**Hand-over after site visit: tail pulley shaft with flange**

The customer runs belt conveyors on stone-crushing plants. When a tail bearing seizes it ruins the shaft, and they want a spare that bolts to the end of the drum while the drum stays inside the belt. The same part must fit both ends. They need 200 a year, in batches of about 25.

**It must fit**
- Drum end plate: 175 H8 bore with a 1.5 mm chamfer. Six tapped M20 holes at 60° on a 225 mm circle, solid plate between them. They use class 8.8 bolts.
- Housed insert bearing UC214, 70 mm bore, centred 200 mm from the end plate's outer face. Its inner ring reaches up to 45 mm either side of centre. One bearing fixes the drum endwise, the other floats.

**Room, from the end plate's outer face**
- Outside the drum: 320 mm long, within a 310 mm circle.
- Inside the drum: 50 mm.

**Duty**
- The belt pulls the drum with up to 12 kN, shared equally by both ends, at 90 to 120 rpm, all shift, for years.
- No fatigue cracks at full pull: EN 1993-1-9 with a partial factor of 1.35.
- The only torque is bearing and seal drag, under 10 N m.
- Outdoors, wet, with stone dust.

**Fitting and service**
- At most 25 kg, so that a fitter can handle it.
- The drum must run true: location in the end plate within 0.1 mm run-out to the bearing seat, mounting face square within 0.1 mm.
- It must come out of a rusted end plate with ordinary spanners. There is no room for a puller.
- Bearing and end plate fits must still be free of rust after a year on the shelf.

The designer's answer:

## A load that reverses at every turn

Each end carries 12 / 2 = 6 kN at the bearing, 200 mm from the end plate. That is 6 kN × 0.2 m = 1,200 N m at the mounting face. The pull stands still while the shaft turns, so every fibre goes from tension to compression once a turn. At 120 rpm that is 7,200 cycles an hour, so stresses must stay below the fatigue limit. Torque under 10 N m needs no key.

The bearing fixes the journal at 70 mm. The end plate fixes the 175 mm spigot and the bolt pattern. What is left to settle is how a 70 mm shaft joins a wide flange.

## Joining the shaft to the flange

| Option | Result |
|---|---|
| Turned from one solid | A 275 × 313 mm billet weighs 146 kg for a part of about 19 kg |
| Forged in one piece | Dies do not pay at 200 a year |
| Shrunk into the flange | 1,200 N m over a 31 mm seat is a couple of at least 39 kN that reverses each turn; the seat is liable to fret |
| **Bar through a bored flange, welded on both sides** | Stock bar and plate; the welds become the fatigue detail to design for |

I take the welded bar. The shaft passes right through, so the two welds sit apart and share the moment.

## Keeping the weld toe under its limit

The worst toe is on the bearing side. With a 15 mm weld leg it lies 30 mm from the mounting face, so the moment there is 6,000 × 170 = 1,020 N m.

| Shaft at the toe | Bending | Range | Limit, class 71 |
|---|---|---|---|
| Plain 70 mm bar | 30 MPa | 61 MPa | 52 MPa: fails |
| **86 mm collar** | 16 MPa | 33 MPa | 52 MPa: factor 1.6 |

The collar therefore stays 86 mm across to 54 mm from the mounting face, 24 mm past the toe. There it steps down to the journal through a 5 mm radius. Nominal bending at the step is 6,000 × 146 / 33,600 mm³ = 26 MPa. The radius raises that to about 45 MPa, against a fatigue limit of over 100 MPa for plain turned S355.

## Keeping the weld root from cracking

A fillet laid on a flat flange leaves an unfused gap behind it, and cracks can start there. The limit in the throat is 26.5 MPa (class 36). I let the bearing-side weld carry the whole moment:

- **15 mm fillet alone:** throat 10.6 mm, mean radius 47 mm. 1,110 N m / (π × 47² × 10.6) gives about 15 MPa, a range of 30 MPa. It fails.
- **Fillet over a 12 mm deep groove:** throat (12 + 15) / √2 = 19 mm, mean radius 50 mm. 1,182 N m / (π × 50² × 19) gives 8 MPa, a range of 16 MPa. Factor 1.7.

The groove is a 45° single bevel with a 2 mm gap at its floor. The collar stands on that floor, which sets depth and squareness. The bore alone could not: it has 15.5 mm of plain length and 0.05 mm of play, enough to tilt the shaft by about 0.8 mm over 250 mm.

On the drum side a 9 mm fillet runs round the stub over a 3 mm bevel. I estimate its range at 14 MPa, still to be confirmed. It ends up inside the drum, so it needs no dressing.

## A thin rim, clamped hard

The rim is 275 mm across and 14 mm thick. That leaves 14 mm of metal on each side of the 22 mm bolt holes, out to the edge and in to the spigot. Each further millimetre of rim adds about 0.4 kg.

The most loaded bolt sees 2 × 1,200 / (6 × 0.1125) = 3.6 kN. Tightened to 400 N m, each bolt clamps with about 115 kN by estimate, so the faces stay shut. Even without that clamping, the rim would bend by only 3,600 × 25 / (92 × 14² / 6) = 30 MPa at the spigot's root.

The bolt heads bear on the back, so the holes there are only deburred, by 0.3 mm. The spigot is 17 mm high. Its 1 mm root radius clears the end plate's 1.5 mm chamfer.

## Getting it out of a rusted bore

Three M20 tapped holes lie midway between bolt holes, 120° apart. Fully threaded screws meet solid end plate there and push the spigot out squarely. M20 means the same spanner as the bolts. The stroke needed is 17 mm plus a little, say 20 mm. The thin rim leaves about 9 mm of full thread. I estimate that it strips near 100 kN, against 37 kN from a spanner pulled to 130 N m. The long bar that undoes the bolts, at 400 N m, could strip it. A limit of 130 N m must therefore be marked beside the holes; if a rusted end plate needs more, the rim must be made thicker there.

## A plain journal for either bearing

The journal is plain from 59 to 273.5 mm, with no shoulder, groove or key. The inner ring needs at most 155 to 245 mm, so either the fixed or the floating bearing can be set anywhere near its place. Grub screws lock the ring to the journal, so the float has to come from the housing. A 1.5 mm lead-in chamfer starts the bearing. The diameter is 70 h8, a slip fit.

## Pieces and how they are made

| Piece | Material | Process | What it asks of the shape |
|---|---|---|---|
| Flange | Structural steel S355 | Flame cut from 35 mm plate, roughed and bored; finished after welding | 32 mm finished height within the plate; a raised land, 130 mm across, round the weld |
| Shaft | Structural steel S355 | Seat and collar turned on sawn 90 mm bar; journal turned after welding | 2 mm a side to clean up on the collar; a centre hole in the journal's end |
| Stub weld | Steel ER70S-6 | MAG, on a rotator | Bevel in the bore's mouth |
| Collar weld | Steel ER70S-6 | MAG, about seven runs | Groove open at 45° for the torch |

S355 welds well with a 100 °C preheat. Welding pulls the parts out of true, so every fit to the conveyor is cut afterwards. The land is 1 mm high and reaches 7 mm past the weld toe, so facing the back never touches the weld. Paint aside, the only bought item in the part is 1.2 mm welding wire. Bolts, jacking screws and bearing belong to the conveyor.

Oil is not enough for the welds: rain washes it off, nobody can reach the stub weld inside the drum, and corrosion at the toes would eat into the fatigue margin until a weld could crack. Both welds and the collar, with the radius at its step, therefore need an epoxy primer and topcoat, carried past the toes onto the land and the spigot's end; this paint isn't in the model yet. The bearing's seat on the journal, the spigot's rim and both faces under the bolts stay bare: paint would spoil the fits and creep under the clamping. The paint comes off the toes for each crack inspection and is then renewed.

## Order of work

1. Clean the bore and weld zones.
2. Pass the stub through the flange from the bearing side until the collar stands on the groove's floor.
3. Preheat, tack at four points and check squareness.
4. Weld the drum side, then the bearing side; cool slowly and crack test.
5. Turn journal, rim and back in one chucking, then spigot and mounting face in a second.
6. Drill, countersink and tap the holes.
7. Gauge, then degrease and paint, leaving the fits and the faces under the bolts bare.
8. Oil the bare steel and sleeve the journal.

## Check against the brief

| Target | Verdict |
|---|---|
| End plate fit | Met: spigot 175 h8, six 22 mm holes on 225 mm |
| UC214 centred at 200 mm | Met: plain journal from 59 to 273.5 mm |
| 320 mm long, 310 mm circle outside | Met: 275 mm and 275 mm |
| 50 mm inside the drum | Met: 38 mm |
| Fatigue factor 1.35 at 6 kN | To be tested: by calculation 1.6 at the collar weld's toe and 1.7 in its throat, but the stub weld is only estimated, and its share of the moment must be worked out before release |
| Drag torque under 10 N m | Met: friction of the bolted faces holds 6 × 115 kN × 0.1 × 0.1125 m, about 7,800 N m |
| At most 25 kg | Met: shaft 10.2 + flange 8.1 + welds 0.6 = 18.9 kg |
| Run-out 0.1 mm | Missed at the loosest fit: 175 h8 in H8 can have 0.126 mm of play, which lets the drum run out by as much, plus about 0.02 mm from the one rechucking; the drum must then be centred with a dial gauge before the bolts are tightened |
| Squareness 0.1 mm | To be tested: gauged on each part |
| Removal with spanners | To be tested on a rusted end plate |
| A year on the shelf | To be tested: oil and a journal sleeve only |
| Outdoors, wet, with stone dust | Open: the paint has still to be specified, and must cover more than the welds and collar (see below) |
| 200 a year in batches of 25 | Met: no dies or dedicated tooling beyond a drill jig and soft jaws |

**Trade-offs**
- The welds are not stress relieved, so the collar weld's toes need a crack inspection at each bearing change, and the stub weld's whenever the part is off the drum.
- The steel outside the paint is bare, and rain washes oil off it. This I can't accept yet: the paint must also cover the journal up to the bearing's inner ring, and the flange's edge and back around the bolt heads.
- The jacking threads are short and need anti-seize paste on fitting.
- A scored journal scraps the whole part.

design.py (build123d, millimetres) builds the pieces and their assembly, and ends with product, the parts list, where each made piece names the folder of its shop programs. Its other words: bodies: what moves as one, the first standing still; joins: how the copies of a body hold; order: each copy with the way it comes from, and how far; stands: false if it is held, hung or bolted down; mounted: what a wall, door or bench holds; part_of: the larger machine; in_place: wound, tied or threaded where it sits; yearly: how many are made in a year; spec: the ratings, loads, sizes and flows of such a product.

FILE: design.py
"""Flanged stub shaft for a conveyor tail pulley: a bar welded through a stepped flange."""
from math import radians, tan

from build123d import *


# The pieces lie about Z, with the mounting face at z = 0, the drum toward +Z and the bearing toward -Z.

# Flange
FLANGE_D = 275
RIM_T = 14
SPIGOT_H = 17
SPIGOT_D = 175 - 0.032  # ISO 286 175 h8, in the H8 bore of the drum's end plate
ROOT_R = 1  # the drum's bore needs a chamfer of 1.5 to clear it
EDGE_CHAMFER = 0.8
BORE_D = 70  # ISO 286 70 H8
BORE_CHAMFER = 1.5  # clears the radius at the shaft's shoulder
WELD_BEVEL = 3  # in the bore's mouth, filled by the stub's weld
LAND_D, LAND_H = 130, 1  # stays round the collar's weld when the back is faced after welding
GROOVE_H, GROOVE_GAP = 12, 2  # ISO 9692-1 single bevel of 45 degrees round the collar, which stands on its floor
HOLE_CIRCLE = 225
BOLT_COUNT = 6
BOLT_HOLE_D = 22  # ISO 273 medium, for M20
JACK_COUNT = 3
JACK_D, JACK_PITCH = 20, 2.5  # ISO 261 M20, for the screws that push the spigot out of the drum; they carry no working load
JACK_ANGLE = 180 / BOLT_COUNT  # midway between two bolts
MOUTH_D = 24.5  # countersinks in the mounting face
DEBURR = 0.3  # only this on the back, where the bolts' heads bear
LAND_Z = -RIM_T - LAND_H
SHOULDER_Z = LAND_Z + GROOVE_H

# Shaft
JOURNAL_D = 70 - 0.023  # ISO 286 70 h8, a slip fit in a housed insert bearing UC214
REACH = 275  # from the mounting face to the journal's end
LEAD_IN = 1.5
SEAT_D = BORE_D - 0.05
STUB_H = 21
STUB_CHAMFER = 0.5
COLLAR_D, COLLAR_L = 86, 40  # sets the flange square and keeps the weld's toe under its fatigue limit
SEAT_R, JOURNAL_R = 1, 5  # radii at the collar
CENTRE_D, CENTRE_ANGLE = 8.5, 60  # DIN 332-A 4 x 8.5 centre hole in the journal's end
RELIEF_D, RELIEF_L, DRILL_ANGLE = 4, 8, 118  # frees the lathe centre's point
BEARING_AT = 200  # from the mounting face to where the bearing takes the belt's pull
DRILL_POINT = RELIEF_D / 2 / tan(radians(DRILL_ANGLE / 2))
STUB_Z = SPIGOT_H + STUB_H
COLLAR_Z = -RIM_T - COLLAR_L

# MAG welds
STUB_LEG = 9
COLLAR_LEG = 15  # caps the filled groove; together they carry most of the bending moment
RIPPLE_COUNT = 40
RIPPLE_R, RIPPLE_TOP_R, RIPPLE_T, RIPPLE_SINK = 0.9, 0.55, 0.28, 0.08  # as shares of the leg
RIPPLE_TILT = 14

AXIS_HEIGHT = FLANGE_D / 2
POSE_TURN = 100

BOLT_HOLES = PolarLocations(HOLE_CIRCLE / 2, BOLT_COUNT).locations
JACK_HOLES = PolarLocations(HOLE_CIRCLE / 2, JACK_COUNT, start_angle=-JACK_ANGLE).locations


def corner(sketch, d, z):
    """The corner of a half section at diameter d and height z."""
    return sketch.vertices().sort_by_distance((d / 2, z))[0]


def groove_section():
    """Half section of the weld groove in the flange's back, outside the collar."""
    r = COLLAR_D / 2
    return (r, LAND_Z), (r + GROOVE_GAP + GROOVE_H, LAND_Z), (r + GROOVE_GAP, SHOULDER_Z), (r, SHOULDER_Z)


def make_flange():
    with BuildPart() as flange:
        with BuildSketch(Plane.XZ) as section:
            with Locations((BORE_D / 2, 0)):
                Rectangle((FLANGE_D - BORE_D) / 2, RIM_T, align=(Align.MIN, Align.MAX))
                Rectangle((SPIGOT_D - BORE_D) / 2, SPIGOT_H, align=Align.MIN)
            Polygon((COLLAR_D / 2, LAND_Z), (LAND_D / 2, LAND_Z), (LAND_D / 2 + LAND_H, -RIM_T), (COLLAR_D / 2, -RIM_T), align=None)
            with Locations((0, LAND_Z)):
                Rectangle(COLLAR_D / 2, GROOVE_H, align=Align.MIN, mode=Mode.SUBTRACT)
            Polygon(*groove_section(), align=None, mode=Mode.SUBTRACT)
            fillet(corner(section, SPIGOT_D, 0), ROOT_R)
            for d, z in (FLANGE_D, -RIM_T), (FLANGE_D, 0), (SPIGOT_D, SPIGOT_H):
                chamfer(corner(section, d, z), EDGE_CHAMFER)
            chamfer(corner(section, BORE_D, SHOULDER_Z), BORE_CHAMFER)
            chamfer(corner(section, BORE_D, SPIGOT_H), WELD_BEVEL)
        revolve()
        for places, d in (BOLT_HOLES, BOLT_HOLE_D), (JACK_HOLES, JACK_D):
            for face, mouth_d in (Plane.XY, MOUTH_D), (-Plane.XY.offset(-RIM_T), d + 2 * DEBURR):
                with Locations(places), Locations(face):
                    CounterSinkHole(d / 2, mouth_d / 2, RIM_T, counter_sink_angle=90)
    return flange.part


def make_shaft():
    with BuildPart() as shaft:
        with BuildSketch(Plane.XZ) as section:
            for d, start, end in (JOURNAL_D, -REACH, COLLAR_Z), (COLLAR_D, COLLAR_Z, SHOULDER_Z), (SEAT_D, SHOULDER_Z, STUB_Z):
                with Locations((0, start)):
                    Rectangle(d / 2, end - start, align=Align.MIN)
            fillet(corner(section, JOURNAL_D, COLLAR_Z), JOURNAL_R)
            fillet(corner(section, SEAT_D, SHOULDER_Z), SEAT_R)
            chamfer(corner(section, JOURNAL_D, -REACH), LEAD_IN)
            chamfer(corner(section, COLLAR_D, COLLAR_Z), EDGE_CHAMFER)
            chamfer(corner(section, SEAT_D, STUB_Z), STUB_CHAMFER)
        revolve()
        with Locations(-Plane.XY.offset(-REACH)):
            CounterSinkHole(RELIEF_D / 2, CENTRE_D / 2, RELIEF_L, counter_sink_angle=CENTRE_ANGLE)
        with Locations((0, 0, RELIEF_L - REACH)):
            Cone(RELIEF_D / 2, 0, DRILL_POINT, align=(Align.CENTER, Align.CENTER, Align.MIN), mode=Mode.SUBTRACT)
    return shaft.part


def make_stub_weld():
    """A fillet on z = 0 all round the stub, over a root run in the bevel, left as welded with its overlapping ripples."""
    r, leg = SEAT_D / 2, STUB_LEG
    with BuildPart() as weld:
        with BuildSketch(Plane.XZ):
            Polygon((r, 0), (r + leg, 0), (r, leg), align=None)
        revolve()
        on_face = Pos(Z=leg / 2) * Rot(Y=45) * Pos(Z=-RIPPLE_SINK * leg) * Rot(X=RIPPLE_TILT)
        with PolarLocations(r + leg / 2, RIPPLE_COUNT), Locations(on_face):
            Cone(RIPPLE_R * leg, RIPPLE_TOP_R * leg, RIPPLE_T * leg)
        with BuildSketch(Plane.XZ), Locations((r, 0)):
            Rectangle(2 * leg, 2 * leg, align=Align.MIN)
        revolve(mode=Mode.INTERSECT)
        with BuildSketch(Plane.XZ):
            Polygon((r, 0), (r, -WELD_BEVEL), (r + WELD_BEVEL, 0), align=None)
        revolve()
    return weld.part


def make_collar_weld():
    """The filled groove, and over it a fillet that is built up flat, so that its toes run out at 45 degrees."""
    r = COLLAR_D / 2
    with BuildPart() as weld:
        with BuildSketch(Plane.XZ):
            Polygon(*groove_section(), align=None)
            Polygon((r, LAND_Z), (r, LAND_Z - COLLAR_LEG), (r + COLLAR_LEG, LAND_Z), align=None)
        revolve()
    return weld.part


if __name__ == "__main__":
    pose = Pos(Z=AXIS_HEIGHT) * Rot(X=90) * Rot(Z=POSE_TURN)
    assembly = Compound(children=[
        pose * make_flange(),  # Flange-1
        pose * make_shaft(),  # Shaft-1
        pose * Pos(Z=SPIGOT_H) * make_stub_weld(),  # Stub weld-1
        pose * make_collar_weld(),  # Collar weld-1
    ])

STEEL = "structural steel S355"
# Only the wire is bought: each bead is its weld metal, laid in the shop
FILLER = {"bought": "MAG welding wire ER70S-6 1.2 mm, laid as a bead", "material": "steel ER70S-6", "finish": "dark steel"}
product = {
    "name": "Tail pulley stub shaft with flange",
    "yearly": 200,
    "part_of": "belt conveyor tail pulley",
    "pieces": {"Flange": {"folder": "flange", "material": STEEL, "finish": "steel"},
               "Shaft": {"folder": "shaft", "material": STEEL, "finish": "steel"},
               "Stub weld": FILLER,
               "Collar weld": FILLER},
    "bodies": {"weldment": ["Flange-1", "Shaft-1", "Stub weld-1", "Collar weld-1"]},
    "joins": [["Shaft-1", "Flange-1", "weld"],  # two MAG welds in all; the four joins below are their fused faces
              ["Stub weld-1", "Flange-1", "weld"], ["Stub weld-1", "Shaft-1", "weld"],
              ["Collar weld-1", "Flange-1", "weld"], ["Collar weld-1", "Shaft-1", "weld"]],
    "order": [{"put": ["Flange-1"]},
              {"put": ["Shaft-1"], "from": [0, 1, 0], "travel": 60},  # until the collar stands on the groove's floor, then tacked
              {"put": ["Stub weld-1"], "in_place": "welded"},  # on a rotator
              {"put": ["Collar weld-1"], "in_place": "welded"}],  # likewise, in about seven runs; cooled slowly, then crack tested
    "stands": False,
    "mounted": ["Flange-1"],  # bolted to the drum, and turns with it in the conveyor's bearing
    "spec": {"size": [FLANGE_D, REACH + STUB_Z, FLANGE_D], "grams": 18900,
             "mates": [["Shaft-1", "shaft seat UC214"], ["Flange-1", f"spigot {SPIGOT_D:.0f} h8"],
                       ["Flange-1", f"PCD {HOLE_CIRCLE}"], ["Flange-1", f"M{JACK_D}"]],
             "loads": [{"on": "Shaft-1", "newtons": 6000, "way": [1, 0, 0], "at": [0, BEARING_AT, AXIS_HEIGHT]}]},
}
